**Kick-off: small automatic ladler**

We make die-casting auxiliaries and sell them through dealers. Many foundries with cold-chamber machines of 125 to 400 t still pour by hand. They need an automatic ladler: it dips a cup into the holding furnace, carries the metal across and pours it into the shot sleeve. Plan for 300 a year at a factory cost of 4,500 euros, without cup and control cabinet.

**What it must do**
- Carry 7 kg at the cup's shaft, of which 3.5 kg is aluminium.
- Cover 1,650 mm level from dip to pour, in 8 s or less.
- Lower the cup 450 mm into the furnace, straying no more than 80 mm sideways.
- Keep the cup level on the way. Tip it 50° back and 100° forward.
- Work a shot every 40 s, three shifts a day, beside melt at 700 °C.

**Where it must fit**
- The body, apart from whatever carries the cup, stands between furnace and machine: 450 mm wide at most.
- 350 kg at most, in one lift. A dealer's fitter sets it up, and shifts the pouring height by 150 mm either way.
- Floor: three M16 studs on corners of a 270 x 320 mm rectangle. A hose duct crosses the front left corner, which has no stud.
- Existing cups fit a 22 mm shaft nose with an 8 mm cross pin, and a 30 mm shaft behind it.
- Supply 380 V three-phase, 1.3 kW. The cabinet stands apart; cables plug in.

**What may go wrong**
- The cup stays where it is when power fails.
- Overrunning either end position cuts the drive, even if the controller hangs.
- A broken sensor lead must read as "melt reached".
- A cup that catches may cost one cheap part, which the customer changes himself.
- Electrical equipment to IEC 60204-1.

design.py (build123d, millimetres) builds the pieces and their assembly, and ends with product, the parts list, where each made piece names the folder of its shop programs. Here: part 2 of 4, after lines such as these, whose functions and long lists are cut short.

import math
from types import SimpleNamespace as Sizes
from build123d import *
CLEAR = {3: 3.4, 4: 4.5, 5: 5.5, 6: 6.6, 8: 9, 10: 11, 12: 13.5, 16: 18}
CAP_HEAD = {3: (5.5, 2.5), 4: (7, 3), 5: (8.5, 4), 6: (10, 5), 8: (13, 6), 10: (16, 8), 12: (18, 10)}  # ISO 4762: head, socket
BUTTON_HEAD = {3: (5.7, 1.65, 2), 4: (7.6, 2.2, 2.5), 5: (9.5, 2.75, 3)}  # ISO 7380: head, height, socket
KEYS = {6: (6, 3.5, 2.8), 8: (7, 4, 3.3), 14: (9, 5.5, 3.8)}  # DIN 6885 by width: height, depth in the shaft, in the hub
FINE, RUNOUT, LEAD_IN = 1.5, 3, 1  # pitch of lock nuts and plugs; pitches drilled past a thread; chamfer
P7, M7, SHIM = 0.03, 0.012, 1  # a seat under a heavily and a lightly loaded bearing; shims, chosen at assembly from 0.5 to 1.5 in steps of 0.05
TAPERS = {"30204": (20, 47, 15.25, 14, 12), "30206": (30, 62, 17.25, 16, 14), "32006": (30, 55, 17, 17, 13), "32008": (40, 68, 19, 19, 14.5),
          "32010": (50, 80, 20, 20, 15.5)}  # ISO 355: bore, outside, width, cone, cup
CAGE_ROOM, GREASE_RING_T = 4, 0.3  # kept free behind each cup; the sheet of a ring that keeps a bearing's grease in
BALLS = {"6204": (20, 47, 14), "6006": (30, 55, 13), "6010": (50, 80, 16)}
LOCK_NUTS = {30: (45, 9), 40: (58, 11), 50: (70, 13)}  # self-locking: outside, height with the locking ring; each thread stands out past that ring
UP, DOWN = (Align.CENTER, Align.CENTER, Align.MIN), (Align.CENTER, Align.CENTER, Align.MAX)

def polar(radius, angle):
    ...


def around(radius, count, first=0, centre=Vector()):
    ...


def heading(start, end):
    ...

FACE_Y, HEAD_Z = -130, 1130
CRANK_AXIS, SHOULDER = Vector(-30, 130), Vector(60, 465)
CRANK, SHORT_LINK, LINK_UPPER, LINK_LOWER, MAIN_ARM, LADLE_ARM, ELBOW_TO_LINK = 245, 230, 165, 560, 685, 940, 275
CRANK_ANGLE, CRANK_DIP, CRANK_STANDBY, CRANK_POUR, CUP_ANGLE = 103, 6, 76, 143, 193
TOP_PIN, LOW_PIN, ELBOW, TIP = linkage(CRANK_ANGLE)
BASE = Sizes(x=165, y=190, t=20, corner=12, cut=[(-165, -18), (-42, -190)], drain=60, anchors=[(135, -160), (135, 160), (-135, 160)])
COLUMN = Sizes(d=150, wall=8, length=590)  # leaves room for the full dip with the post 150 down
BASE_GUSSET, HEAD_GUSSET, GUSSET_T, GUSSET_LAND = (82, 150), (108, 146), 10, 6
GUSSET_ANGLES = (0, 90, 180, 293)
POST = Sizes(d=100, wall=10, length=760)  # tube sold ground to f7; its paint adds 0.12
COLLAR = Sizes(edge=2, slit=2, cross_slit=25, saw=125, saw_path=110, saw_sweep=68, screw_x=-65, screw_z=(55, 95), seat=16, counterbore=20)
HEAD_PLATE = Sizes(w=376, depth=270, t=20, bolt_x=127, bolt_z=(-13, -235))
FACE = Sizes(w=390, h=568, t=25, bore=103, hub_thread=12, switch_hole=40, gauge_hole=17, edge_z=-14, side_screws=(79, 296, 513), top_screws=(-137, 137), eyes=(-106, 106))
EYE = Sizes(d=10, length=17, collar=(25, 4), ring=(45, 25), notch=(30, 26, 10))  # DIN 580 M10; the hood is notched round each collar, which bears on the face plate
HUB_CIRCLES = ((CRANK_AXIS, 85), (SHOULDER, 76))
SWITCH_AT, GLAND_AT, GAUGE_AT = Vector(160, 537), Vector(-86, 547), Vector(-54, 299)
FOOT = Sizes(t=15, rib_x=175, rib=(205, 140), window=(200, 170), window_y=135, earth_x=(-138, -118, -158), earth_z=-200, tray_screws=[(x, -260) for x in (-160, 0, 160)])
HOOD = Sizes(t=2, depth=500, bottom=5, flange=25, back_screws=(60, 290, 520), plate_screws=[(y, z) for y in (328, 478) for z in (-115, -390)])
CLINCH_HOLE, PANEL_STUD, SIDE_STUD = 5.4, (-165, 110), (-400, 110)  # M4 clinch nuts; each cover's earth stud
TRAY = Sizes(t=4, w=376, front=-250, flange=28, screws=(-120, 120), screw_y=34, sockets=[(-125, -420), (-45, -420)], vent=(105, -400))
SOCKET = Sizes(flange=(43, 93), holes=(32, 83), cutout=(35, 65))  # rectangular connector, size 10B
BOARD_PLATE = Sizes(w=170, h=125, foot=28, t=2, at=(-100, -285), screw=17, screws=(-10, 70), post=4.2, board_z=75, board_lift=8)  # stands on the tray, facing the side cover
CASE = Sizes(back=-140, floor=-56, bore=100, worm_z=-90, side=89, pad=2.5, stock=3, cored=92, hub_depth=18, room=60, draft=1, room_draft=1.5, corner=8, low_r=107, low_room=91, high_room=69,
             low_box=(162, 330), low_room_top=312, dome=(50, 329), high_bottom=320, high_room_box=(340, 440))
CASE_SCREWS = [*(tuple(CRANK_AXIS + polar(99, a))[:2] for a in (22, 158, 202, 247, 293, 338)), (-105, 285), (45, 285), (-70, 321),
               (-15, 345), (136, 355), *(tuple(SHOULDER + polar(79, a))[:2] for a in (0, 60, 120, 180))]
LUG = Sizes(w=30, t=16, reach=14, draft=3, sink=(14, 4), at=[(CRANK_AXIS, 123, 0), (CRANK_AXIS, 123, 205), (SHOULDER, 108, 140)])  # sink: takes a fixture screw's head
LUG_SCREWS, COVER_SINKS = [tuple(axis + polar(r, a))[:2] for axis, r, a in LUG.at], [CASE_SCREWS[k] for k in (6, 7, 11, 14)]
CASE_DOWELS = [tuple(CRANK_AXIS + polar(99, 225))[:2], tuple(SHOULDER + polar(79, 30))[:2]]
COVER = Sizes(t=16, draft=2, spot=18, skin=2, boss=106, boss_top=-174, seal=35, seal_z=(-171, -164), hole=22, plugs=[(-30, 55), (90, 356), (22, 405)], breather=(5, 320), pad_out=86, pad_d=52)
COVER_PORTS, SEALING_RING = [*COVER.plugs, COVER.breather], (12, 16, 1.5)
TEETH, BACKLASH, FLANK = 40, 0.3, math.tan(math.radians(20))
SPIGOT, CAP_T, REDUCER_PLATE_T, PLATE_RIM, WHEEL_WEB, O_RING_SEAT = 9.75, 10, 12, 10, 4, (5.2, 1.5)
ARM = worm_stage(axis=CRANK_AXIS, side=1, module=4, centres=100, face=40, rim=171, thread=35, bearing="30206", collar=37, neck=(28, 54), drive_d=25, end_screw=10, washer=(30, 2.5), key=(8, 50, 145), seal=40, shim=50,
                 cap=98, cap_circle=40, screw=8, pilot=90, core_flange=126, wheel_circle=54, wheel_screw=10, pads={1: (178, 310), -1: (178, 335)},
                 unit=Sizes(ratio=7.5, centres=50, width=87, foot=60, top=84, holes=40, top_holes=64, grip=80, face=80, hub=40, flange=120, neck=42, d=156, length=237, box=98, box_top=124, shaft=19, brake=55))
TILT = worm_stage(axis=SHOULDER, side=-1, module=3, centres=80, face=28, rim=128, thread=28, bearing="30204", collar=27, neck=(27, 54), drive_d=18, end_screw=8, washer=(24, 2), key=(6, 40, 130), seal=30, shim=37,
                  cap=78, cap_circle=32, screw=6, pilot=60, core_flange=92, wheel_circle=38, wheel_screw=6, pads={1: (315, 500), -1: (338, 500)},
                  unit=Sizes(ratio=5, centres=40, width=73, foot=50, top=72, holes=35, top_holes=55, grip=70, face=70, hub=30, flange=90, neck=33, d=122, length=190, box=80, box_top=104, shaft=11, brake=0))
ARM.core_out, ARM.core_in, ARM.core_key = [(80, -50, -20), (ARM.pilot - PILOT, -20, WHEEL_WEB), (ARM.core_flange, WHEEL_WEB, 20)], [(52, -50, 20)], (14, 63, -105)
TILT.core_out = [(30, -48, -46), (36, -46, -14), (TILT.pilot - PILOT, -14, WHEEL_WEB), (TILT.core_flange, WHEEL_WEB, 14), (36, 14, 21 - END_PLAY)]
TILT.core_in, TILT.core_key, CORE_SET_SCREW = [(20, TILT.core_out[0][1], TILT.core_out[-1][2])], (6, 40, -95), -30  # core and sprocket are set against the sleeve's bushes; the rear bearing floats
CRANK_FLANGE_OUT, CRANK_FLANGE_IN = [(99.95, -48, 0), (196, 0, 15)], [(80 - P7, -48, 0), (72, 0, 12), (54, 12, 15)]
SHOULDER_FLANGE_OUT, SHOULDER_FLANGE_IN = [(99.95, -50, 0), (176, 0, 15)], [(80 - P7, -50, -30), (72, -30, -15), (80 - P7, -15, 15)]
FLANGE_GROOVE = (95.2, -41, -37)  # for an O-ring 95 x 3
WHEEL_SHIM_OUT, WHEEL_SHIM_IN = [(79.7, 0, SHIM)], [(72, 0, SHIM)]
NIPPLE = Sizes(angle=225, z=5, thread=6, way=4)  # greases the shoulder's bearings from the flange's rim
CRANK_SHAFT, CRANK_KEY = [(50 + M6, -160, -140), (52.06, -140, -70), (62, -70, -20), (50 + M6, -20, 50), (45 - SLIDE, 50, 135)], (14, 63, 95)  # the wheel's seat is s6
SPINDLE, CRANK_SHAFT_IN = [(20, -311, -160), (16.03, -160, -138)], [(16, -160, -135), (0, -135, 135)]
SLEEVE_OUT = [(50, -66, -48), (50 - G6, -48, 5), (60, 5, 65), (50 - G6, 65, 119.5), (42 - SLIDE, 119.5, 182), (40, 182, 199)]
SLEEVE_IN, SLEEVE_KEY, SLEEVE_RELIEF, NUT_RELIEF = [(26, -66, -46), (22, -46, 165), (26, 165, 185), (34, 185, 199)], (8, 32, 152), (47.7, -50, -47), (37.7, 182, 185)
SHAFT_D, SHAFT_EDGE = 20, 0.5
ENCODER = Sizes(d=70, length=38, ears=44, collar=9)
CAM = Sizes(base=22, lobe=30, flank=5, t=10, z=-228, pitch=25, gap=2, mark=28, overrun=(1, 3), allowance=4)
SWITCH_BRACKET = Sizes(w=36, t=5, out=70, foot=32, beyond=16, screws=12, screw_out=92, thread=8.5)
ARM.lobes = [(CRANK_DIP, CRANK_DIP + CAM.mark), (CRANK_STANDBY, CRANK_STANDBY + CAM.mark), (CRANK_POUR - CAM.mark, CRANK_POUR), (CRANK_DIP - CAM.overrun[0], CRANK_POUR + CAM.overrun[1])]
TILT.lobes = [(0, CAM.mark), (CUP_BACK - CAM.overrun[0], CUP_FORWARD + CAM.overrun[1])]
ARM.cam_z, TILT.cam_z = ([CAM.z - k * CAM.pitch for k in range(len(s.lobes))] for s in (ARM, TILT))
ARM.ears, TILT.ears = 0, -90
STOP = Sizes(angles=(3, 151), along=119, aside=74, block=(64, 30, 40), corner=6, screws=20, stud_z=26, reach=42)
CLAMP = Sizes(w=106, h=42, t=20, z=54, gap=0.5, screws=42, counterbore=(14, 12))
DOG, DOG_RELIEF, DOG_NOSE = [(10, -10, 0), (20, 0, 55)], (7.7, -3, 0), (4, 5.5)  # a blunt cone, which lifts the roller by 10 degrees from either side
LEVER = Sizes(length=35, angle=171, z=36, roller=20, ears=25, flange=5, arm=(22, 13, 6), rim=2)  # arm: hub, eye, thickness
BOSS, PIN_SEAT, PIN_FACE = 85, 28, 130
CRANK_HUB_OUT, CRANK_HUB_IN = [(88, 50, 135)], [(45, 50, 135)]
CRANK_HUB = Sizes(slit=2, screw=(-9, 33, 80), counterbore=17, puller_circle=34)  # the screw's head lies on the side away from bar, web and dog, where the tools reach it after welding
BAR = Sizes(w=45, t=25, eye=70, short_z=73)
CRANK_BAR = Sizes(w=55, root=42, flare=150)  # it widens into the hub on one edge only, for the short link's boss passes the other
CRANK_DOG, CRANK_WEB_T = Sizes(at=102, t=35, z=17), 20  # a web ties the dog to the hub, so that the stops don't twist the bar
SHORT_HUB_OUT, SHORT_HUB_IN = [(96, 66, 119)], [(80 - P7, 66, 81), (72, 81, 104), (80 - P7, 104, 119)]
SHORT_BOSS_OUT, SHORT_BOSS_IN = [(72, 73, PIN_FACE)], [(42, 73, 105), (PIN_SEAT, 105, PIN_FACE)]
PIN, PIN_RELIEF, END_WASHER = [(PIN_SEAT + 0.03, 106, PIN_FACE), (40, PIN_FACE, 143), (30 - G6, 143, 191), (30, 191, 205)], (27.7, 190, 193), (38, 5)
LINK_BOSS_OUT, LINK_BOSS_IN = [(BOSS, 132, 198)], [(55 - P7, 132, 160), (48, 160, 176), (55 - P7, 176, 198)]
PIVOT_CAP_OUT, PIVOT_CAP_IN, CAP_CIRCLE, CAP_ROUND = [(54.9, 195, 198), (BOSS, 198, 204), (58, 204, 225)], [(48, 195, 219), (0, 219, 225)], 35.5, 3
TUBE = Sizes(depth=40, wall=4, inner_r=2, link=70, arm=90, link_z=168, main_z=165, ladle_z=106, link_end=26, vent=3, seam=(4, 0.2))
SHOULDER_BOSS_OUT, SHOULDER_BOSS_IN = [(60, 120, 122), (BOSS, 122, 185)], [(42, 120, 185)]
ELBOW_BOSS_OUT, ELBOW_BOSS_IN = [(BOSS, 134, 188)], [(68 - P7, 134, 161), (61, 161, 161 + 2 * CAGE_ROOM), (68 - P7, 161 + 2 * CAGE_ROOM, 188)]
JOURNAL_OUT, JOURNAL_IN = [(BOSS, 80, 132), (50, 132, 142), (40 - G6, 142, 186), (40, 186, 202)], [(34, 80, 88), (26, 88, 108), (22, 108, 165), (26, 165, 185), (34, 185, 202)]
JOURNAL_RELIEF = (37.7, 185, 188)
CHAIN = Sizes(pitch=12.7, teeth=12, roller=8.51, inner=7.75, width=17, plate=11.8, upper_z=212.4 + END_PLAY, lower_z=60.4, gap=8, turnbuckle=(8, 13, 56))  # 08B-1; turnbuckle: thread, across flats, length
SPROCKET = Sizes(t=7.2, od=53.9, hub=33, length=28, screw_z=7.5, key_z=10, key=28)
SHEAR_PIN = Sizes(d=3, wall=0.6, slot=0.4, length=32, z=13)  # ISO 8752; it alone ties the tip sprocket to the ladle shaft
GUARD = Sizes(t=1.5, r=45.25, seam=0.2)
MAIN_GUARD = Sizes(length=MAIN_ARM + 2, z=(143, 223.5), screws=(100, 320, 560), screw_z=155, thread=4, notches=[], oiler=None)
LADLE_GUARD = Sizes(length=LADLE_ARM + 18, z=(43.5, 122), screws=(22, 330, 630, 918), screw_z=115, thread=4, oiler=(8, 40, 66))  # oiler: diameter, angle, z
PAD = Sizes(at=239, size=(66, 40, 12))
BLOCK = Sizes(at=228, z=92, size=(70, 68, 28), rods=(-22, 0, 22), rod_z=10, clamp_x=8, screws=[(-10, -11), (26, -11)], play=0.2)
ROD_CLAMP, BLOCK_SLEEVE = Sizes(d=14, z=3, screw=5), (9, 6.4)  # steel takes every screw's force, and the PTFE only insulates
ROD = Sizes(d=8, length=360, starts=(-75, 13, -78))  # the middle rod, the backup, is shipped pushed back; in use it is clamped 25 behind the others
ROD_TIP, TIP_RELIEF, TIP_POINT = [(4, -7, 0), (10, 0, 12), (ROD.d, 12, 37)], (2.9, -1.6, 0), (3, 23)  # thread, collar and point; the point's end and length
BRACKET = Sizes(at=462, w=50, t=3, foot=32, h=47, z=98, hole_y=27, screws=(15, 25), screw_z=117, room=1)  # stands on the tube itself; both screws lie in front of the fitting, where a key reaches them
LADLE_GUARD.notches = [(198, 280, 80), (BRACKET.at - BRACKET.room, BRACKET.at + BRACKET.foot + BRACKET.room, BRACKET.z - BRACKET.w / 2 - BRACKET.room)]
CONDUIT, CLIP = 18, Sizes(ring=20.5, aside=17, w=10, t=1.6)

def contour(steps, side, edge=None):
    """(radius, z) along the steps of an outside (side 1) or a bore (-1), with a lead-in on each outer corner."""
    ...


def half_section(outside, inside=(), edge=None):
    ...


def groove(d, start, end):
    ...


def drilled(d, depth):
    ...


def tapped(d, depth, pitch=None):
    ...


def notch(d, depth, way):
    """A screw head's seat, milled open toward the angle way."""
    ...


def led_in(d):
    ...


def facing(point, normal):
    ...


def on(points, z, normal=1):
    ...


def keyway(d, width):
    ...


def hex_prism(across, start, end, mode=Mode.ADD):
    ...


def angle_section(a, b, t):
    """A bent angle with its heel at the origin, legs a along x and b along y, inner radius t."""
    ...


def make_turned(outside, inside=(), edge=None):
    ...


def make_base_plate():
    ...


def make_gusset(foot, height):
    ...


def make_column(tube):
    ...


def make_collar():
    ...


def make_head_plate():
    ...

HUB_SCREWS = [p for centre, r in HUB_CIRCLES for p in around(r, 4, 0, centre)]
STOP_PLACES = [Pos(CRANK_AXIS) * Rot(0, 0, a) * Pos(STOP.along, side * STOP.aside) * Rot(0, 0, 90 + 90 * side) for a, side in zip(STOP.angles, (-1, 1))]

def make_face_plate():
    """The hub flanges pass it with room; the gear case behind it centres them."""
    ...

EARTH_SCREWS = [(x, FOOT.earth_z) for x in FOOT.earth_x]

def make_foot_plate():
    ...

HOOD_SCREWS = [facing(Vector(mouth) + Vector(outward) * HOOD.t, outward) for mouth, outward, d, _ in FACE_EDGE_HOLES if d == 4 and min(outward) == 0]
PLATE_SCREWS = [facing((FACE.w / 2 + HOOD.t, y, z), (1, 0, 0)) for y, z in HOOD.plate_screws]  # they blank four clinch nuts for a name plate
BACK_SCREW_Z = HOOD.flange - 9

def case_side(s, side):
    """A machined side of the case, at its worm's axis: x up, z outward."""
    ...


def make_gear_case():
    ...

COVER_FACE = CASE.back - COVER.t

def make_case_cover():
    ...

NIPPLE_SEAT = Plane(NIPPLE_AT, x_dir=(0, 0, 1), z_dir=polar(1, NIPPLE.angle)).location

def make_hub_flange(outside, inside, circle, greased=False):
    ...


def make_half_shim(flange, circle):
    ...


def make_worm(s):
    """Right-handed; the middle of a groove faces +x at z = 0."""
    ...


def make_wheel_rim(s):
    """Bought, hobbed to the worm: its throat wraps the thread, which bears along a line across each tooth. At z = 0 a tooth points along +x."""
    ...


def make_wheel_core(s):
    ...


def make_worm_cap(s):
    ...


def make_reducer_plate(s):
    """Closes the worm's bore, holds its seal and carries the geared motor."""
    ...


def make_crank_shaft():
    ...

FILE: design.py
def make_cam_clamp():
    with BuildPart() as half:
        with BuildSketch():
            with Locations((0, CLAMP.gap)):
                Rectangle(CLAMP.w, CLAMP.h - CLAMP.gap, align=(Align.CENTER, Align.MIN))
            Circle(SLEEVE_OUT[2][0] / 2, mode=Mode.SUBTRACT)
        extrude(amount=CLAMP.t / 2, both=True)
        for x, d, depth in ((CLAMP.screws, *CLAMP.counterbore), (CLAMP.screws, CLEAR[8], CLAMP.h), (-CLAMP.screws, 8, CLAMP.h), (0, DOG[0][0], CLAMP.h)):
            with Locations(facing((x, CLAMP.h, 0), (0, 1, 0))):
                drilled(d, depth)
    return half.part


DOG_CONTOUR = [*contour(DOG, 1)[:-2], (DOG[1][0] / 2, DOG[1][2] - DOG_NOSE[1]), (DOG_NOSE[0] / 2, DOG[1][2])]


def make_switch_dog():
    with BuildPart() as dog:
        with BuildSketch(Plane.XZ):
            Polygon((0, DOG[0][1]), *DOG_CONTOUR, (0, DOG[1][2]), align=None)
        revolve(axis=Axis.Z)
        groove(*DOG_RELIEF)
    return dog.part


# ---- Crank and short link
def make_crank_hub():
    r, top = CRANK_HUB_OUT[0][0] / 2, CRANK_HUB_OUT[0][2]
    x, y, z = CRANK_HUB.screw
    with BuildPart() as hub:
        revolve(half_section(CRANK_HUB_OUT, CRANK_HUB_IN), Axis.Z)
        keyway(CRANK_HUB_IN[0][0], CRANK_KEY[0])
        Box(CRANK_HUB.slit, 2 * r, 600, align=(Align.CENTER, Align.MIN, Align.CENTER), mode=Mode.SUBTRACT)
        with Locations(Plane((-r, y, z), x_dir=(0, 1, 0), z_dir=(-1, 0, 0))):  # clamp screw
            notch(CRANK_HUB.counterbore, r + x, 0)
            drilled(CLEAR[10], r)
            drilled(10, 2 * r)
        with Locations(*on(around(CRANK_HUB.puller_circle, 4, 45), top)):
            tapped(5, 10)
    return hub.part


def make_crank_arm():
    with BuildPart() as arm:
        with BuildSketch(Plane.XY.offset(PIN_FACE)):
            Rectangle(CRANK, CRANK_BAR.w, align=(Align.MIN, Align.CENTER))
            Polygon((0, -CRANK_BAR.w / 2), (0, -CRANK_BAR.root), (CRANK_BAR.flare, -CRANK_BAR.w / 2), align=None)
            Circle(CRANK_HUB_OUT[0][0] / 2, mode=Mode.SUBTRACT)
            with Locations((CRANK, 0)):
                Circle(BAR.eye / 2)
                Circle(PIN_SEAT / 2, mode=Mode.SUBTRACT)
        extrude(amount=-BAR.t)
        with Locations((CRANK, 0, PIN_FACE)):
            led_in(PIN_SEAT)
    return arm.part


def make_crank_dog():
    with BuildPart() as dog:
        Box(CRANK_DOG.t, CRANK_BAR.w, PIN_FACE - BAR.t - CRANK_DOG.z, align=UP)
    return dog.part


def make_crank_web():
    with BuildPart() as web:
        with BuildSketch(Plane.XY.offset(CRANK_HUB_OUT[0][1])):
            Rectangle(CRANK_DOG.at, CRANK_BAR.w, align=(Align.MIN, Align.CENTER))
            Circle(CRANK_HUB_OUT[0][0] / 2, mode=Mode.SUBTRACT)
        extrude(amount=CRANK_WEB_T)
    return web.part


def make_short_bar():
    with BuildPart() as bar:
        with BuildSketch(Plane.XY.offset(BAR.short_z)):
            Rectangle(SHORT_LINK, BAR.w, align=(Align.MIN, Align.CENTER))
            Circle(SHORT_HUB_OUT[0][0] / 2, mode=Mode.SUBTRACT)
            with Locations((SHORT_LINK, 0)):
                Circle(SHORT_BOSS_OUT[0][0] / 2, mode=Mode.SUBTRACT)
        extrude(amount=BAR.t)
    return bar.part


def make_pivot_pin():
    with BuildPart() as pin:
        revolve(half_section(PIN), Axis.Z)
        groove(*PIN_RELIEF)
        with Locations(facing((0, 0, PIN[0][1]), (0, 0, -1))):
            tapped(10, 22)
    return pin.part


def make_washer(screw, d, t):
    return make_turned([(d, 0, t)], [(CLEAR[screw], 0, t)], 0)


# ---- Long link, main arm and ladle arm
def make_capped_boss(outside, inside):
    with BuildPart() as boss:
        revolve(half_section(outside, inside), Axis.Z)
        with Locations(*on(around(CAP_CIRCLE, 4), outside[-1][2])):
            tapped(5, 9)
    return boss.part


def make_cap(outside, inside, dome=0):
    with BuildPart() as cap:
        revolve(half_section(outside, inside), Axis.Z)
        if dome:
            d, _, top = outside[-1]
            with BuildSketch(Plane.XZ):
                with Locations((d / 2 - dome, top - dome)):
                    Rectangle(dome, dome, align=Align.MIN)
                    Circle(dome, mode=Mode.SUBTRACT)
            revolve(axis=Axis.Z, mode=Mode.SUBTRACT)
        _, low, high = outside[1]
        with Locations(*on(around(CAP_CIRCLE, 4), high)):
            drilled(CLEAR[5], high - low)
    return cap.part


def make_tube(width, centres, short=0, threads=(), hole=None, seam=False, wall=TUBE.wall):
    """Rectangular tube along x, coped to a boss at each end; threads are (x, side, z, size) in its narrow walls."""
    with BuildPart() as tube:
        with BuildSketch(Plane.YZ.offset(short)):
            RectangleRounded(width, TUBE.depth, TUBE.inner_r + wall)
            RectangleRounded(width - 2 * wall, TUBE.depth - 2 * wall, TUBE.inner_r, mode=Mode.SUBTRACT)
            if seam:  # the tube's own weld, scarfed a little hollow
                with Locations((0, TUBE.depth / 2)):
                    Rectangle(*TUBE.seam, align=(Align.CENTER, Align.MAX), mode=Mode.SUBTRACT)
        extrude(amount=centres - 2 * short)
        with Locations((0, 0), (centres, 0)):
            Cylinder(BOSS / 2, TUBE.depth, mode=Mode.SUBTRACT)
        if hole:
            with Locations((hole[0], 0)):
                Cylinder(hole[1] / 2, TUBE.depth, mode=Mode.SUBTRACT)
        for x, side, z, d in threads:
            with Locations(facing((x, side * width / 2, z), (0, side, 0))):
                drilled(d, wall)
        if not threads:
            with Locations(facing((centres / 2, 0, -TUBE.depth / 2), (0, 0, -1))):
                drilled(TUBE.vent, wall)  # lets the hot air out in welding
    return tube.part


MAIN_GUARD.holes = [(x, side, MAIN_GUARD.screw_z) for side in (1, -1) for x in MAIN_GUARD.screws]
LADLE_GUARD.holes = [(x, side, LADLE_GUARD.screw_z) for side in (1, -1) for x in LADLE_GUARD.screws]
BRACKET.holes = [(x, BRACKET.z - BRACKET.screw_z) for x in BRACKET.screws]
MAIN_THREADS = [(x, side, z - TUBE.main_z, MAIN_GUARD.thread) for x, side, z in MAIN_GUARD.holes]
LADLE_THREADS = [(x, side, z - TUBE.ladle_z, LADLE_GUARD.thread) for x, side, z in (*LADLE_GUARD.holes, *((BRACKET.at + x, 1, BRACKET.screw_z) for x in BRACKET.screws))]
LADLE_HOLE = (LADLE_ARM - ELBOW_TO_LINK, 60)


def make_shoulder_boss():
    with BuildPart() as boss:
        revolve(half_section(SHOULDER_BOSS_OUT, SHOULDER_BOSS_IN), Axis.Z)
        keyway(SHOULDER_BOSS_IN[0][0], SLEEVE_KEY[0])
    return boss.part


def make_elbow_journal():
    with BuildPart() as journal:
        revolve(half_section(JOURNAL_OUT, JOURNAL_IN), Axis.Z)
        groove(*JOURNAL_RELIEF)
    return journal.part


def make_guard_band(g):
    """The rim of a chain cover: one strip, rolled at both ends and butted underneath."""
    low, high = g.z
    with BuildPart() as band:
        with BuildSketch(Plane.XY.offset(low)):
            with Locations((g.length / 2, 0)):
                SlotCenterToCenter(g.length, 2 * (GUARD.r + GUARD.t))
                SlotCenterToCenter(g.length, 2 * GUARD.r, mode=Mode.SUBTRACT)
                Rectangle(GUARD.seam, 4 * GUARD.r, align=(Align.CENTER, Align.MAX), mode=Mode.SUBTRACT)
        extrude(amount=high - low)
        with Locations(*[facing((x, side * (GUARD.r + GUARD.t), z), (0, side, 0)) for x, side, z in g.holes]):
            drilled(CLEAR[g.thread], GUARD.t)
        if g.oiler:
            d, angle, z = g.oiler
            with Locations(facing(Vector(g.length, 0, z) + polar(GUARD.r + 2 * GUARD.t, angle), polar(1, angle))):
                drilled(d, 3 * GUARD.t)
        for start, end, z in g.notches:
            with Locations((start, 0, z)):
                Box(end - start, 2 * GUARD.r, high, align=Align.MIN, mode=Mode.SUBTRACT)
    return band.part


def make_guard_plate(g):
    with BuildPart() as plate:
        with BuildSketch():
            with Locations((g.length / 2, 0)):
                SlotCenterToCenter(g.length, 2 * (GUARD.r + GUARD.t))
        extrude(amount=GUARD.t)
    return plate.part


# ---- Electrodes
PAD_SCREWS = [(BLOCK.at + x - PAD.at, TUBE.ladle_z - BLOCK.z + y) for x, y in BLOCK.screws]


def make_electrode_pad():
    with BuildPart() as pad:
        Box(*PAD.size, align=UP)
        with Locations(*on(PAD_SCREWS, PAD.size[2])):
            drilled(6, PAD.size[2])
    return pad.part


def make_electrode_block():
    length, _, height = BLOCK.size
    with BuildPart() as block:
        Box(*BLOCK.size, align=UP)
        with Locations(*[facing((length / 2, y, BLOCK.rod_z), (1, 0, 0)) for y in BLOCK.rods]):
            drilled(ROD.d + BLOCK.play, length)
        with Locations(*on([(BLOCK.clamp_x, y) for y in BLOCK.rods], height)):
            drilled(ROD_CLAMP.d + BLOCK.play, height - ROD_CLAMP.z)
        with Locations(*on(BLOCK.screws, height)):
            drilled(BLOCK_SLEEVE[0] + BLOCK.play, height)
    return block.part


def make_electrode_clamp():
    """Stands in the block; its screw presses the rod against the cross hole."""
    height = BLOCK.size[2]
    with BuildPart() as clamp:
        with Locations((0, 0, height)):
            Cylinder(ROD_CLAMP.d / 2, height - ROD_CLAMP.z, align=DOWN)
            drilled(ROD_CLAMP.screw, height - BLOCK.rod_z)
        with Locations(facing((ROD_CLAMP.d / 2, 0, BLOCK.rod_z), (1, 0, 0))):
            drilled(ROD.d + BLOCK.play, ROD_CLAMP.d)
    return clamp.part


def make_electrode_rod():
    with BuildPart() as rod:
        Cylinder(ROD.d / 2, ROD.length, align=UP)
        with Locations(facing((0, 0, 0), (0, 0, -1)), facing((0, 0, ROD.length), (0, 0, 1))):
            tapped(4, 9)
    return rod.part


TIP_CONTOUR = [*contour(ROD_TIP, 1, 0.4)[:-2], (ROD.d / 2, ROD_TIP[-1][2] - TIP_POINT[1]), (TIP_POINT[0] / 2, ROD_TIP[-1][2])]


def make_electrode_tip():
    with BuildPart() as tip:
        with BuildSketch(Plane.XZ):
            Polygon((0, ROD_TIP[0][1]), *TIP_CONTOUR, (0, ROD_TIP[-1][2]), align=None)
        revolve(axis=Axis.Z)
        groove(*TIP_RELIEF)
    return tip.part


def make_conduit_bracket():
    with BuildPart() as bracket:
        extrude(Plane.XZ * angle_section(BRACKET.foot, BRACKET.h, BRACKET.t), amount=BRACKET.w / 2, both=True)
        with Locations(*on(BRACKET.holes, BRACKET.t)):
            drilled(CLEAR[4], BRACKET.t)
        with Locations(facing((BRACKET.t, 0, BRACKET.hole_y), (1, 0, 0))):
            drilled(20.5, BRACKET.t)
    return bracket.part


# ---- Bought: fasteners
def make_cap_screw(d, length):
    head, socket = CAP_HEAD[d]
    with BuildPart() as screw:
        Cylinder(head / 2, d, align=UP)
        chamfer(screw.edges().sort_by(Axis.Z)[-1], d / 10)
        Cylinder(d / 2, length, align=DOWN)
        hex_prism(socket, 0.45 * d, d, Mode.SUBTRACT)
    return screw.part


def make_button_screw(d, length):
    head, height, socket = BUTTON_HEAD[d]
    with BuildPart() as screw:
        with BuildSketch(Plane.XZ):
            with BuildLine():
                Polyline((0.4 * d, height), (0, height), (0, -length), (d / 2, -length), (d / 2, 0), (head / 2, 0), (head / 2, 0.15 * height))
                RadiusArc((head / 2, 0.15 * height), (0.4 * d, height), -0.6 * head)
            make_face()
        revolve(axis=Axis.Z)
        hex_prism(socket, 0.35 * height, height, Mode.SUBTRACT)
    return screw.part


def make_set_screw(d, length):
    with BuildPart() as screw:
        Cylinder(d / 2, length, align=DOWN)
        chamfer(screw.edges().sort_by(Axis.Z)[0], d / 8)
        hex_prism(d / 2, -0.6 * d, 0, Mode.SUBTRACT)
    return screw.part


def make_nut(d, across, height):
    with BuildPart() as nut:
        hex_prism(across, 0, height)
        revolve(half_section([(1.16 * across, 0, height)], [(d, 0, height)], 0), Axis.Z, mode=Mode.INTERSECT)
    return nut.part


def make_lock_nut(d):
    outside, height = LOCK_NUTS[d]
    with BuildPart() as nut:
        revolve(half_section([(outside - 8, 0, 1), (outside, 1, height)], [(d, 0, height)], 0), Axis.Z)
        with PolarLocations(outside / 2, 4):
            Box(5, 6, 3 * height, mode=Mode.SUBTRACT)
    return nut.part


def make_key(width, length):
    with BuildPart() as key:
        with BuildSketch(Plane.YZ):
            SlotOverall(length, width, rotation=90)
        extrude(amount=KEYS[width][0])
    return key.part


def make_eye_bolt():
    """Grade 8: either one carries 250 kg in a slanting sling, and the two the whole machine. Both rings are turned into the slings' plane."""
    (outside, inside), (collar, height) = EYE.ring, EYE.collar
    with BuildPart() as eye:
        revolve(half_section([(EYE.d, -EYE.length, 0), (collar, 0, height)]), Axis.Z)
        with Locations((0, 0, height)):
            Cone(collar / 2 - LEAD_IN, EYE.d / 4, height, align=UP)
        with Locations(Location((0, 0, outside / 2 + 0.5), (90, 0, 0))):
            Torus((outside + inside) / 4, (outside - inside) / 4)
    return eye.part


def make_nipple():
    """DIN 71412 C; its head points along +x."""
    with BuildPart() as nipple:
        Cylinder(NIPPLE.thread / 2, 5.5, align=DOWN)
        with BuildSketch():
            RegularPolygon(4.5, 6, major_radius=False, rotation=30)
        extrude(amount=12.5)
        with Locations(facing((0, 0, 8), (1, 0, 0))):
            add(make_turned([(6, 0, 5), (4.9, 5, 7.5), (6.5, 7.5, 12)]))
        with Locations((0, 0, 8)):
            drilled(2.5, 13.5)
    return nipple.part


def make_stop_screw():
    return make_turned([(12, -107, -16), (26, -16, 0)], edge=2)


def make_plug():
    with BuildPart() as plug:  # DIN 908 M12 x 1.5
        revolve(half_section([(12, -12, 0), (17, 0, 3)], edge=0.4), Axis.Z)
        hex_prism(6, -4, 3, Mode.SUBTRACT)
    return plug.part


def make_breather():
    """A banjo whose capped riser, along y, ends above the oil."""
    with BuildPart() as breather:
        revolve(half_section([(12, -12, 0), (17, 0, 18)], edge=0.4), Axis.Z)
        hex_prism(14, 18, 24)
        with Locations(facing((0, 0, 10), (0, 1, 0))):
            Cylinder(5, 24, align=UP)
        with Locations(facing((0, 24, 10), (0, 1, 0))):
            Cylinder(8, 10, align=UP)
            drilled(6, 24)
        with Locations((0, 0, 13)):
            drilled(7, 25)
    return breather.part


def make_ring(bore, outside, t):
    return make_turned([(outside - 0.1, 0, t)], [(bore + 0.1, 0, t)], 0)


def make_oil_gauge():
    return make_turned([(16, -40, 0), (22, 0, 7)], [(9, -40, 2), (0, 2, 5), (13, 5, 7)], 0.5)


# ---- Bought: bearings and seals
def raceway(name, z):
    bore, outside, width = TAPERS[name][:3]
    return outside / 2 - 0.16 * (outside - bore) - 0.6 + 0.25 * z * (outside - bore) / width / 2


def make_cup(name):
    """Its back lies on z = 0."""
    _, outside, _, _, cup = TAPERS[name]
    with BuildPart() as ring:
        revolve(half_section([(outside, 0, cup)], edge=0.6), Axis.Z)
        Cone(raceway(name, 0), raceway(name, cup), cup, align=UP, mode=Mode.SUBTRACT)
    return ring.part


def make_cone(name):
    """The inner ring with its set of rollers."""
    bore, outside, width, cone, cup = TAPERS[name]
    small, rib, front = bore / 2 + 0.13 * (outside - bore), bore / 2 + 0.22 * (outside - bore), width - cone
    with BuildPart() as ring:
        with BuildSketch(Plane.XZ):
            Polygon((bore / 2 + 0.6, front), (small, front), (small, front + 1.5), (raceway(name, front + 1.5) - 0.03, front + 1.5), (raceway(name, cup) - 0.03, cup), (rib, width - 1.5),
                    (rib, width), (bore / 2 + 0.6, width), (bore / 2, width - 0.6), (bore / 2, front + 0.6), align=None)
        revolve(axis=Axis.Z)
    return ring.part


def make_grease_ring(name):
    """Lies on the cone's back, in the bearing's frame; its lip runs on the cup's face."""
    bore, outside, width, _, cup = TAPERS[name]
    lip, back = outside - 4, width + GREASE_RING_T
    return make_turned([(lip, cup + 0.05, back)], [(lip - 2 * GREASE_RING_T, cup + 0.05, width), (bore + 0.1, width, back)], 0)


def make_inner_ring(name):
    bore, outside, width = BALLS[name]
    return make_turned([(bore + 0.32 * (outside - bore), 0, width)], [(bore, 0, width)], 0.4)


def make_outer_ring(name):
    """With its balls and shields."""
    bore, outside, width = BALLS[name]
    land, shield = outside - 0.3 * (outside - bore), bore + 0.32 * (outside - bore) + 0.06
    return make_turned([(outside, 0, width)], [(land, 0, 0.5), (shield, 0.5, width - 0.5), (land, width - 0.5, width)], 0.4)


def make_seal(d, outside, width):
    """The air side is z = 0; the rubber case is 0.3 over its seat."""
    with BuildPart() as seal:
        with BuildSketch(Plane.XZ):
            Polygon((d / 2 + 1, 0), (outside / 2 + 0.15, 0), (outside / 2 + 0.15, width), (outside / 2 - 1.2, width), (outside / 2 - 1.2, 1.5), (d / 2 + 2.5, 1.5), (d / 2 + 2.5, width - 1),
                    (d / 2 + 1, width - 1), (d / 2, width - 2.5), align=None)
        revolve(axis=Axis.Z)
    return seal.part


def make_o_ring(bore, cord):
    with BuildPart() as ring:
        Torus((bore + cord) / 2, cord / 2)
    return ring.part


def make_bush():
    return make_turned([(26.04, -17, 0), (32, 0, 3)], [(SHAFT_D + 0.05, -17, 3)], 0.4)


# ---- Bought: chain drive
CHAIN_R = CHAIN.pitch / 2 / math.sin(math.pi / CHAIN.teeth)


def make_sprocket(pinned=False):
    seat = CHAIN.roller / 2 + 0.3
    with BuildPart() as sprocket:
        Cylinder(SPROCKET.od / 2, SPROCKET.t)
        with BuildSketch():
            with PolarLocations(CHAIN_R, CHAIN.teeth):
                Circle(seat)
                Polygon((0, -seat), (5, -seat - 1.6), (5, seat + 1.6), (0, seat), align=None)
        extrude(amount=SPROCKET.t, both=True, mode=Mode.SUBTRACT)
        with Locations((0, 0, -SPROCKET.t / 2)):
            Cylinder(SPROCKET.hub / 2, SPROCKET.length, align=UP)
        Cylinder(SHAFT_D / 2, 3 * SPROCKET.length, mode=Mode.SUBTRACT)
        if pinned:
            with Locations(facing((SPROCKET.hub / 2, 0, SHEAR_PIN.z), (1, 0, 0))):
                drilled(SHEAR_PIN.d, SPROCKET.hub)
        else:
            keyway(SHAFT_D, 6)
            with Locations(facing((0, SPROCKET.hub / 2, SPROCKET.screw_z), (0, 1, 0))):
                drilled(5, SPROCKET.hub / 2)
    return sprocket.part


def make_shear_pin():
    """As it sits in its hole; the slot, along +x, is turned into the line of the load."""
    p = SHEAR_PIN
    with BuildPart() as pin:
        revolve(half_section([(p.d, -p.length / 2, p.length / 2)], edge=p.wall / 2), Axis.Z)
        Cylinder(p.d / 2 - p.wall, p.length, mode=Mode.SUBTRACT)
        Box(p.d, p.slot, p.length, align=(Align.MIN, Align.CENTER, Align.CENTER), mode=Mode.SUBTRACT)
    return pin.part


def make_chain(centres, turn, turnbuckles):
    """A loop round sprockets at x = 0 and x = centres, which stand at the angle turn; a turnbuckle takes the place of some links in one run or both."""
    step, wrap = 360 / CHAIN.teeth, CHAIN.teeth / 4
    reach = int(centres / 2 / CHAIN.pitch + wrap) + 1
    phase = turn % step / step
    place = lambda s: polar(CHAIN_R, 180 + s * step) if abs(s) <= wrap else Vector((abs(s) - wrap) * CHAIN.pitch, -math.copysign(CHAIN_R, s))
    half = [place(k + phase) for k in range(-reach, reach + 1)]
    free = lambda p: p.X < centres / 2 - (CHAIN.gap * CHAIN.pitch / 2 if p.Y > 0 or turnbuckles == 2 else 1)
    pins = [*filter(free, half), *(q for q in (Vector(centres, 0) - p for p in half) if free(Vector(centres - q.X, q.Y)))]
    links, (stud, across, length) = list(zip(pins, pins[1:] + pins[:1])), CHAIN.turnbuckle
    with BuildPart() as chain:
        with BuildSketch(Plane.XY.offset(CHAIN.inner / 2)):
            with Locations(*pins):
                Circle(CHAIN.plate / 2)
            with Locations(*[Location((p + q) / 2, heading(p, q)) for p, q in links if (q - p).length < 2 * CHAIN.pitch]):
                Rectangle(CHAIN.pitch, 0.75 * CHAIN.plate)
        side = extrude(amount=(CHAIN.width - CHAIN.inner) / 2 - 1)
        mirror(side, Plane.XY)
        with Locations(*pins):
            Cylinder(CHAIN.roller / 2, CHAIN.inner)
        for p, q in links:
            if (q - p).length > 2 * CHAIN.pitch:
                middle = facing((p + q) / 2, q - p)
                with Locations(middle):
                    Cylinder(stud / 2, (q - p).length)
                with BuildSketch(middle):
                    RegularPolygon(across / 2, 6, major_radius=False)
                extrude(amount=length / 2, both=True)
    return chain.part


# ---- Bought: geared motors. The output runs along x, the motor stands back along -z.
def make_reducer_case(s):
    u = s.unit
    with BuildPart() as case:
        with BuildSketch(Plane.YZ):
            with Locations(((u.top - u.foot) / 2, 0)):
                RectangleRounded(u.top + u.foot, 2 * u.foot, 10)
        extrude(amount=u.width / 2, both=True)
        with Locations((0, u.centres, -u.face)):
            Cylinder(u.flange / 2, 8, align=UP)
            Cylinder(u.flange / 4, u.face - u.foot, align=UP)
            Cylinder(u.shaft / 2 + 0.05, u.face + u.foot - 6, align=UP, mode=Mode.SUBTRACT)
        with Locations((0, u.centres, 0)):
            Cylinder(0.25 * u.centres, u.centres + 2, mode=Mode.SUBTRACT)
        with Locations(Rot(0, 90, 0)):
            Cylinder(u.hub / 2 + 0.05, u.width, mode=Mode.SUBTRACT)
            Cylinder(0.8 * u.centres, u.centres / 2 + 2, mode=Mode.SUBTRACT)
        with Locations(*[facing((s.side * u.width / 2, y, z), (s.side, 0, 0)) for y, z in s.unit_holes]):
            drilled(s.screw + 0.5, u.width)
            drilled(CAP_HEAD[s.screw][0] + 1, u.width - u.grip)
    return case.part


def make_reducer_output(s):
    u = s.unit
    with BuildPart() as hub:
        Cylinder(u.hub / 2, u.width - 1)
        Cylinder(0.76 * u.centres, u.centres / 2)
        Cylinder(s.drive_d / 2, u.width, mode=Mode.SUBTRACT)
        keyway(s.drive_d, s.key[0])
    return hub.part


def make_motor_housing(s):
    u = s.unit
    fins = u.length - u.neck - 0.4 * u.d
    with BuildPart() as housing:
        Cylinder(u.flange / 2, u.neck, align=DOWN)
        with BuildSketch(Plane.XY.offset(-u.neck)):
            Circle(0.44 * u.d)
            with PolarLocations(0.45 * u.d, 24):
                Rectangle(0.098 * u.d, 3)
        extrude(amount=-fins)
        with Locations((0, -0.4 * u.d, -u.neck - 10)):
            Box(u.box, u.box_top - 0.4 * u.d, u.box, align=(Align.CENTER, Align.MAX, Align.MAX))
        drilled(u.shaft + 0.1, u.length)
        with Locations((0, 0, -u.neck - 10)):
            drilled(0.5 * u.d + 0.8, fins - 20)
    return housing.part


def make_motor_rotor(s):
    """With the reducer's worm, the brake disc and the fan."""
    u = s.unit
    shield, end = 0.4 * u.d - u.length, -u.length - u.brake
    with BuildPart() as rotor:
        with Locations((0, 0, end + 8)):
            Cylinder(u.shaft / 2, u.face + u.foot - end - 15, align=UP)
            with PolarLocations(0.2 * u.d, 7):
                Box(0.4 * u.d, 3, 0.16 * u.d, align=UP)
        with Locations((0, 0, u.face)):
            Cylinder(0.23 * u.centres, u.centres)
        with Locations((0, 0, -u.neck - 12)):
            Cylinder(0.25 * u.d, -shield - u.neck - 24, align=DOWN)
        if u.brake:
            with Locations((0, 0, shield - 0.2)):
                Cylinder(38, 7, align=DOWN)
    return rotor.part


def make_motor_brake(s):
    u = s.unit
    return make_turned([(103, -43, 0)], [(u.shaft + 6, -43, -7.4), (80, -7.4, 0)], 0.5)


def make_motor_cowl(s):
    u = s.unit
    length = 0.4 * u.d + u.brake
    with BuildPart() as cowl:
        Cylinder(u.d / 2, length, align=DOWN)
        fillet(cowl.edges().sort_by(Axis.Z)[0], 6)
        drilled(u.d - 6, length - 3)
        with Locations((0, 0, 3 - length)):
            with GridLocations(0, u.d / 12, 1, 7):
                Box(u.d / 2, u.d / 24, 3, align=DOWN, mode=Mode.SUBTRACT)
    return cowl.part


# ---- Bought: electrics
def make_encoder_body():
    with BuildPart() as body:
        with BuildSketch():
            SlotCenterToCenter(2 * ENCODER.ears, 14)
            with PolarLocations(ENCODER.ears, 2):
                Circle(CLEAR[4] / 2, mode=Mode.SUBTRACT)
        extrude(amount=1)
        with Locations((0, 0, 1)):
            Cylinder(ENCODER.d / 2, ENCODER.length - 1, align=UP)
        with Locations(facing((0, ENCODER.d / 2, ENCODER.length / 2), (0, 1, 0))):
            Cylinder(7, 24)
        Cylinder(15.05, 3 * ENCODER.length, mode=Mode.SUBTRACT)
        with Locations((0, 0, ENCODER.length / 2)):
            Cylinder(28, 3, mode=Mode.SUBTRACT)
    return body.part


def make_encoder_rotor():
    with BuildPart() as rotor:
        middle, top = ENCODER.length / 2, ENCODER.length + 0.5
        revolve(half_section([(30, 2, middle - 1), (54, middle - 1, middle + 1), (30, middle + 1, top), (36, top, top + ENCODER.collar)], [(SHAFT_D, 2, top + ENCODER.collar)], 0), Axis.Z)
        with Locations(facing((18, 0, top + ENCODER.collar / 2), (1, 0, 0))):
            drilled(5, 18)
    return rotor.part


def make_proximity_switch():
    return make_turned([(12, 0, 60), (7, 60, 68)], edge=0.5)

def make_limit_switch():
    """Its flange lies on z = 0, behind the face plate."""
    with BuildPart() as switch:
        with BuildSketch():
            Circle(23)
            SlotCenterToCenter(2 * LEVER.ears, 12)
            with PolarLocations(LEVER.ears, 2):
                Circle(CLEAR[4] / 2, mode=Mode.SUBTRACT)
        extrude(amount=-LEVER.flange)
        Box(32, 32, 70, align=DOWN)
        Cylinder(9, FACE.t + LEVER.z - 0.5, align=UP)
        with Locations((0, 0, FACE.t + LEVER.z)):
            drilled(7.1, 40)
            with Locations((0, 0, -36)):
                drilled(12.4, 4)
    return switch.part


def make_switch_shaft():
    return make_turned([(12, -39.9, -36.1), (7, -36.1, 12)], edge=0.5)


def make_switch_lever():
    """A tapered arm with a raised rim, its nut sunk in the hub, and a riveted roller."""
    hub, eye, t = LEVER.arm
    slope = math.degrees(math.acos((hub - eye) / 2 / LEVER.length))
    with BuildPart() as lever:
        with BuildSketch() as outline:
            Circle(hub / 2)
            with Locations((LEVER.length, 0)):
                Circle(eye / 2)
            Polygon(*(polar(d / 2, side * slope) + Vector(x, 0) for d, x, side in ((hub, 0, -1), (eye, LEVER.length, -1), (eye, LEVER.length, 1), (hub, 0, 1))), align=None)
        extrude(amount=t)
        with BuildSketch(Plane.XY.offset(t)):
            offset(outline.sketch, -LEVER.rim)
        extrude(amount=-LEVER.rim, mode=Mode.SUBTRACT)
        revolve(half_section([(hub, 0, t + 3)], [(hub - 3 * LEVER.rim, 0, t + 3)], 0), Axis.Z)
        hex_prism(11, 0, t + 4)
        Cylinder(3.5, 2 * t, align=UP, mode=Mode.SUBTRACT)
        with Locations((LEVER.length, 0)):
            add(make_turned([(8, 0, t + 2), (LEVER.roller, t + 2, t + 12), (9, t + 12, t + 14)], edge=0.5))
    return lever.part


def make_socket():
    """Its flange lies under z = 0."""
    with BuildPart() as socket:
        with BuildSketch():
            RectangleRounded(*SOCKET.flange, 4)
            with GridLocations(*SOCKET.holes, 2, 2):
                Circle(CLEAR[4] / 2, mode=Mode.SUBTRACT)
        extrude(amount=-4)
        Box(SOCKET.flange[0], 73, 27, align=DOWN)
        Box(SOCKET.cutout[0] - 3, SOCKET.cutout[1] - 3, 14, align=UP)
        with Locations((0, 0, -12)):
            Box(SOCKET.cutout[0], SOCKET.cutout[1], 15, align=DOWN, mode=Mode.SUBTRACT)
            with GridLocations(14, 9, 2, 5):
                Cylinder(1.25, 10, align=DOWN)
    return socket.part


def make_conduit_fitting():
    with BuildPart() as fitting:
        revolve(half_section([(20, -10, 0), (23, 0, 14), (26.5, 14, 28)], [(14, -10, 10), (CONDUIT + 0.4, 10, 28)]), Axis.Z)
        with Locations((0, 0, 15)):  # the cap nut's ribs
            with PolarLocations(13, 6, 30):
                Cylinder(1.5, 12, align=UP)
        hex_prism(27, 0, 7)
        Cylinder(7, 20, mode=Mode.SUBTRACT)
    return fitting.part


def make_gland():
    with BuildPart() as gland:
        revolve(half_section([(20, -7, 0), (23, 0, 24)], edge=0.7), Axis.Z)
        hex_prism(24, 0, 5.8)
        hex_prism(24, 7, 15)
        Cylinder(3.6, 50, mode=Mode.SUBTRACT)  # its seal, closed on the cable
    return gland.part


def make_clip():
    """The screw stands at the origin; the conduit runs along x."""
    with BuildPart() as clip:
        with BuildSketch(Plane.YZ):
            with Locations((-CLIP.w / 2, 0)):
                Rectangle(CLIP.aside + CLIP.w / 2, CLIP.t, align=Align.MIN)
            with Locations((CLIP.aside, CLIP.ring / 2 + 0.1)):
                Circle(CLIP.ring / 2)
                Circle(CONDUIT / 2 + 0.2, mode=Mode.SUBTRACT)
        extrude(amount=CLIP.w / 2, both=True)
        Cylinder(CLEAR[4] / 2, 2 * CLIP.t, mode=Mode.SUBTRACT)
    return clip.part


def make_lug(d):
    with BuildPart() as lug:
        with BuildSketch():
            Circle(d)
            Rectangle(d + 3, 4, align=(Align.MIN, Align.CENTER))
            Circle(d / 2 + 0.15, mode=Mode.SUBTRACT)
        extrude(amount=0.8)
        with Locations(facing((d + 7, 0, 2.4), (1, 0, 0))):
            Cylinder(2.3, 10)
    return lug.part


# ---- Places
HEAD = Pos(0, FACE_Y, HEAD_Z) * Rot(90, 0, 0)
FLIP = Rot(180, 0, 0)


def at(point, z=0, angle=0):
    return HEAD * Pos(*tuple(point)[:2], z) * Rot(0, 0, angle)


def world(frame, *point):
    return [round(v, 3) for v in (frame * Pos(*point)).position]


def toward(frame, *way):
    return [round(v, 5) for v in (frame * Pos(*way)).position - frame.position]


def copies(*names):
    """A name is its first copy, (name, 2) the first two, (name, 3, 4) the third to the fourth."""
    runs = [(n, 1, 1) if isinstance(n, str) else (n[0], 1, n[1]) if len(n) == 2 else n for n in names]
    return [f"{name}-{k}" for name, first, last in runs for k in range(first, last + 1)]


def put(names, way=None, travel=0, **more):
    step = {"put": [names] if isinstance(names, str) and (names[0] == "@" or names[-1].isdigit()) else names if isinstance(names, list) else copies(names)}
    return {**step, **({"from": list(way), "travel": travel} if way else {}), **more}


def group(name, *steps):
    return {"group": name, "steps": list(steps)}


def made(name, material, finish, **more):
    return {name: {"folder": name.lower().replace(" ", "_"), "material": material, "finish": finish, **more}}


def bought(names, what, grams=None, material="steel", finish="steel", **more):
    """Without grams, a part from the shop's own list."""
    entry = {"bought": what, **({"material": material, "finish": finish, "grams": grams} if grams else {"finish": finish} if finish != "steel" else {}), **more}
    return {name: entry for name in ([names] if isinstance(names, str) else names)}


def thread(male, d, pitch, start, end):
    ends = [list(p) if isinstance(p, tuple) else [0, 0, p] for p in (start, end)]
    return {"male": male, "d": d, "pitch": pitch, "from": ends[0], "to": ends[1]}


def cable(d, finish, *stretches):
    """Each stretch is a body, a frame and points in it."""
    points = [(body, Vector(world(frame, *p))) for body, frame, *run in stretches for p in run]
    ways = [(b[1] - a[1]).normalized() for a, b in zip(points, points[1:])]
    return {"d": d, "finish": finish, "through": [[body, list(p), [round(v, 3) for v in (a + b).normalized()]] for (body, p), a, b in zip(points, ways[:1] + ways, ways + ways[-1:])]}


if __name__ == "__main__":
    crank, short, link = at(CRANK_AXIS, 0, CRANK_ANGLE), at(SHOULDER, 0, heading(SHOULDER, TOP_PIN)), at(TOP_PIN, 0, heading(TOP_PIN, LOW_PIN))
    main, ladle = at(SHOULDER, 0, heading(SHOULDER, ELBOW)), at(TIP, 0, heading(TIP, ELBOW))
    pivots = [link * Pos(x, 0) for x in (0, LINK_UPPER, LINK_UPPER + LINK_LOWER)]
    tilt, idler, pour = (at(p, 0, CUP_ANGLE) for p in (SHOULDER, ELBOW, TIP))
    ARM.turn, TILT.turn, ARM.shaft, TILT.shaft = CRANK_ANGLE, CUP_ANGLE, crank, tilt
    for s in (ARM, TILT):
        s.wheel = s.shaft * Pos(0, 0, CASE.worm_z)
        s.worm_place = HEAD * Plane((s.worm_at.X, s.worm_at.Y, CASE.worm_z), x_dir=(0, -s.side, 0), z_dir=(s.side, 0, 0)).location * Rot(0, 0, TEETH * (s.turn - 90 * s.side))
        s.plate, s.blind = (HEAD * case_side(s, side).location for side in (s.side, -s.side))
        s.out = CASE.side + REDUCER_PLATE_T + s.unit.width / 2
        s.reducer = at(s.worm_at + Vector(s.side * s.out, 0), CASE.worm_z)
        s.motor = s.reducer * Pos(0, s.unit.centres, -s.unit.face)
        s.shield = s.motor * Pos(0, 0, 0.4 * s.unit.d - s.unit.length)
        s.bearings = [end * Pos(0, 0, -SPIGOT) * FLIP for end in (s.plate, s.blind)]
        s.encoder = at(s.axis, COVER.boss_top) * FLIP
        s.bracket = HEAD * Plane((s.axis.X, s.axis.Y + s.side * SWITCH_BRACKET.out, COVER_FACE), x_dir=(0, s.side, 0), z_dir=(0, 0, -1)).location
        s.sensors = [HEAD * facing((s.axis.X, s.axis.Y + s.side * (CAM.lobe + CAM.gap), z), (0, s.side, 0)) for z in s.cam_z]
        s.cams = [at(s.axis, z, 90 * s.side + CRANK_ANGLE * (s is ARM) - sum(lobe) / 2) for z, lobe in zip(s.cam_z, s.lobes)]
    keyed = lambda place, d, width, length, z: place * Pos(d / 2 - KEYS[width][1], 0, z)
    back_to_back = lambda place, bore: [place * Pos(0, 0, bore[1][1]) * FLIP, place * Pos(0, 0, bore[1][2])]
    collar = Pos(0, 0, BASE.t + COLUMN.length)
    flat = Pos(0, FACE_Y, HEAD_Z)
    tray = flat * Pos(0, 0, FOOT.t)
    board_plate = tray * Pos(BOARD_PLATE.at[0], -BOARD_PLATE.at[1], TRAY.t)
    board = board_plate * Plane((-BOARD_PLATE.board_lift, 0, BOARD_PLATE.board_z), x_dir=(0, -1, 0), z_dir=(-1, 0, 0)).location
    side_cover = HEAD * Plane((-FACE.w / 2, 0, 0), x_dir=(0, 0, 1), z_dir=(-1, 0, 0)).location
    stops = [HEAD * place for place in STOP_PLACES]
    studs = [stop * facing((0, STOP.block[1] / 2, STOP.stud_z), (0, 1, 0)) for stop in stops]
    clamps = [main * Pos(0, 0, CLAMP.z) * Rot(0, 0, a) for a in (0, 180)]
    cams, sensors, sensor_seat = [*ARM.cams[:-1], TILT.cams[0], ARM.cams[-1], TILT.cams[-1]], ARM.sensors + TILT.sensors, SWITCH_BRACKET.out - CAM.lobe - CAM.gap
    crank_bearings = [at(CRANK_AXIS, CRANK_FLANGE_IN[0][2]) * FLIP, at(CRANK_AXIS, CRANK_SHAFT[0][1])]
    shoulder_bearings, elbow_bearings = back_to_back(at(SHOULDER), SHOULDER_FLANGE_IN), back_to_back(at(ELBOW), ELBOW_BOSS_IN)
    pivot_bearings = [place for pivot in pivots for place in back_to_back(pivot, LINK_BOSS_IN)]
    short_bearings = [at(SHOULDER, z) for z in (SLEEVE_OUT[2][2], SHORT_HUB_IN[1][2])]
    sprockets, tip_sprocket = [*(shaft * Pos(0, 0, CHAIN.upper_z) * FLIP for shaft in (tilt, idler)), idler * Pos(0, 0, CHAIN.lower_z)], pour * Pos(0, 0, CHAIN.lower_z)
    on_top = lambda frame, x, y, z: frame * Pos(x, y, z) * Rot(-90, 0, 0)
    block = on_top(ladle, BLOCK.at, TUBE.arm / 2 + PAD.size[2], BLOCK.z)
    rods = [block * Plane((start - BLOCK.at, y, BLOCK.rod_z), x_dir=(0, 0, 1), z_dir=(1, 0, 0)).location for start, y in zip(ROD.starts, BLOCK.rods)]
    rim = GUARD.r + GUARD.t
    bracket = on_top(ladle, BRACKET.at, TUBE.arm / 2, BRACKET.z)
    guard_screw = lambda frame, hole, lift=0: frame * facing((hole[0], hole[1] * (rim + lift), hole[2]), (0, hole[1], 0))
    earths = [flat * Pos(x, -z, FOOT.t) * Rot(0, 0, 90) for x, z in EARTH_SCREWS]
    back_panel = HEAD * Pos(0, 0, -HOOD.depth)
    cover_earths = [back_panel * Pos(*PANEL_STUD) * Rot(0, 0, -90), side_cover * Pos(*SIDE_STUD, HOOD.t) * Rot(0, 0, -90) * FLIP]
    ports = [at(p, COVER_FACE) * Rot(0, 180, 0) for p in COVER_PORTS]
    hood_screws = [*HOOD_SCREWS[:len(FACE.side_screws)], *(facing((x, TRAY.screw_y, -HOOD.depth), (0, 0, -1)) for x in TRAY.screws)]
    clinch_nuts = [*(back_panel * facing((HOOD.t - FACE.w / 2, y, BACK_SCREW_Z), (1, 0, 0)) for y in HOOD.back_screws), *(HEAD * place * Pos(0, 0, -HOOD.t) * FLIP for place in PLATE_SCREWS)]

    def many(places, piece):
        return [place * piece for place in places]

    assembly = Compound(children=[
        Location() * make_base_plate(),  # Base plate-1
        Pos(0, 0, BASE.t) * make_column(COLUMN),  # Outer column-1
        *many([Rot(0, 0, a) * Pos(COLUMN.d / 2, 0, BASE.t) * Rot(90, 0, 0) for a in GUSSET_ANGLES], make_gusset(*BASE_GUSSET)),  # Base gusset
        collar * make_collar(),  # Collar-1
        *many([collar * facing((COLLAR.screw_x, COLLAR.seat, z), (0, 1, 0)) for z in COLLAR.screw_z], make_cap_screw(12, 35)),  # Collar screw
        *many([Pos(x, y, 45) for x, y in BASE.anchors], make_turned([(16, -45, 0)], edge=0.6)),  # Anchor stud
        *many([Pos(x, y, BASE.t) for x, y in BASE.anchors], make_turned([(30, 0, 3)], [(17, 0, 3)], 0)),  # Anchor washer
        *many([Pos(x, y, BASE.t + 3) for x, y in BASE.anchors], make_nut(16, 24, 14.8)),  # Anchor nut
        Pos(0, 0, HEAD_Z - HEAD_PLATE.t - POST.length) * make_column(POST),  # Post-1
        flat * Pos(0, 0, -HEAD_PLATE.t) * make_head_plate(),  # Head plate-1
        *many([Rot(0, 0, a) * Pos(POST.d / 2, 0, HEAD_Z - HEAD_PLATE.t) * Rot(-90, 0, 0) for a in (0, 180)], make_gusset(*HEAD_GUSSET)),  # Head gusset
        *many([flat * Pos(x * HEAD_PLATE.bolt_x, -z, -HEAD_PLATE.t) * FLIP for x in (-1, 1) for z in HEAD_PLATE.bolt_z], make_cap_screw(12, 35)),  # Head screw
        HEAD * make_face_plate(),  # Face plate-1
        flat * make_foot_plate(),  # Foot plate-1
        *many([HEAD * Pos(x * FOOT.rib_x, FOOT.t, -FACE.t) * Rot(0, 90, 0) for x in (-1, 1)], make_gusset(*FOOT.rib)),  # Frame rib
        HEAD * make_gear_case(),  # Gear case-1
        *many([at(p, -FACE.t - LUG.t) * FLIP for p in LUG_SCREWS], make_cap_screw(8, 25)),  # Case screw
        HEAD * make_case_cover(),  # Case cover-1
        *many([at(p, COVER_FACE) * FLIP for p in CASE_SCREWS], make_cap_screw(8, 30)),  # Cover screw
        *many([at(p, CASE.back - 12) for p in CASE_DOWELS], make_turned([(8, 0, 24)], edge=0.8)),  # Cover dowel
        *many(ports, make_ring(*SEALING_RING)),  # Sealing ring
        *many([port * Pos(0, 0, SEALING_RING[2]) for port in ports[:-1]], make_plug()),  # Oil plug
        ports[-1] * Pos(0, 0, SEALING_RING[2]) * make_breather(),  # Breather-1
        at(GAUGE_AT) * make_oil_gauge(),  # Oil gauge-1
        *many([at(s.axis, COVER.seal_z[0]) for s in (ARM, TILT)], make_seal(SHAFT_D, COVER.seal, 7)),  # Rear seal
        at(CRANK_AXIS) * make_hub_flange(CRANK_FLANGE_OUT, CRANK_FLANGE_IN, HUB_CIRCLES[0][1]),  # Crank flange-1
        at(SHOULDER) * make_hub_flange(SHOULDER_FLANGE_OUT, SHOULDER_FLANGE_IN, HUB_CIRCLES[1][1], greased=True),  # Shoulder flange-1
        at(SHOULDER) * NIPPLE_SEAT * make_nipple(),  # Grease nipple-1
        *many([at(s.axis, sum(FLANGE_GROOVE[1:]) / 2) for s in (ARM, TILT)], make_o_ring(95, 3)),  # Flange O-ring
        *many([at(p, CRANK_FLANGE_OUT[1][2]) for p in HUB_SCREWS], make_cap_screw(12, 55)),  # Hub screw
        at(CRANK_AXIS, CRANK_FLANGE_IN[1][2]) * FLIP * make_seal(50, 72, 8),  # Crank seal-1
        at(SHOULDER, SHOULDER_FLANGE_IN[2][2]) * FLIP * make_seal(60, 80, 8),  # Shoulder seal-1
        *many([*crank_bearings, *shoulder_bearings], make_cup("32010")),  # Main bearing cup
        *many([*crank_bearings, *shoulder_bearings], make_cone("32010")),  # Main bearing cone
        shoulder_bearings[0] * make_grease_ring("32010"),  # Shoulder grease ring-1
        *many([at(CRANK_AXIS, -SHIM, a) for a in (45, 225)], make_half_shim(CRANK_FLANGE_OUT, HUB_CIRCLES[0][1])),  # Crank shim
        *many([at(SHOULDER, -SHIM, a) for a in (45, 225)], make_half_shim(SHOULDER_FLANGE_OUT, HUB_CIRCLES[1][1])),  # Shoulder shim
        crank_bearings[1] * FLIP * make_turned(WHEEL_SHIM_OUT, WHEEL_SHIM_IN, 0),  # Arm wheel shim-1
        crank * make_crank_shaft(),  # Crank shaft-1
        crank * make_turned(SPINDLE),  # Cam spindle-1
        *many([keyed(crank, ARM.core_in[0][0], *ARM.core_key), keyed(crank, CRANK_HUB_IN[0][0], *CRANK_KEY)], make_key(*CRANK_KEY[:2])),  # Crank key
        ARM.wheel * make_wheel_core(ARM),  # Arm wheel core-1
        ARM.wheel * make_wheel_rim(ARM),  # Arm wheel rim-1
        *many([ARM.wheel * Pos(x, y, ARM.face / 2) for x, y in around(ARM.wheel_circle, 6, 30)], make_cap_screw(10, 35)),  # Arm wheel screw
        ARM.worm_place * make_worm(ARM),  # Arm worm-1
        keyed(ARM.worm_place, ARM.drive_d, *ARM.key) * make_key(*ARM.key[:2]),  # Arm worm key-1
        *many(ARM.bearings, make_cup(ARM.bearing)),  # Arm worm cup
        *many(ARM.bearings, make_cone(ARM.bearing)),  # Arm worm cone
        *many([end * Pos(0, 0, -0.75) for end in (ARM.plate, ARM.blind)], make_o_ring(ARM.bore, 2)),  # Arm worm O-ring
        ARM.bearings[1] * FLIP * make_ring(ARM.shim, ARM.bore, SHIM),  # Arm worm shim-1
        ARM.blind * make_worm_cap(ARM),  # Arm worm cap-1
        *many([ARM.blind * Pos(x, y, CAP_T) for x, y in around(ARM.cap_circle, 4, 45)], make_cap_screw(8, 20)),  # Arm cap screw
        ARM.plate * make_reducer_plate(ARM),  # Arm reducer plate-1
        ARM.plate * Pos(0, 0, 7) * FLIP * make_seal(ARM.drive_d, ARM.seal, 7),  # Arm worm seal-1
        *many([ARM.plate * Pos(x, y, REDUCER_PLATE_T - ARM.screw) for x, y in around(ARM.cap_circle, 4, 45)], make_cap_screw(8, 16)),  # Arm plate screw
        ARM.reducer * make_reducer_case(ARM),  # Arm reducer-1
        ARM.worm_place * Pos(0, 0, ARM.out) * make_reducer_output(ARM),  # Arm reducer output-1
        ARM.motor * make_motor_housing(ARM),  # Arm motor-1
        ARM.motor * make_motor_rotor(ARM),  # Arm motor rotor-1
        ARM.shield * make_motor_brake(ARM),  # Arm motor brake-1
        ARM.shield * make_motor_cowl(ARM),  # Arm motor cowl-1
        ARM.worm_place * Pos(0, 0, ARM.drive_end) * make_washer(ARM.end_screw, *ARM.washer),  # Arm worm washer-1
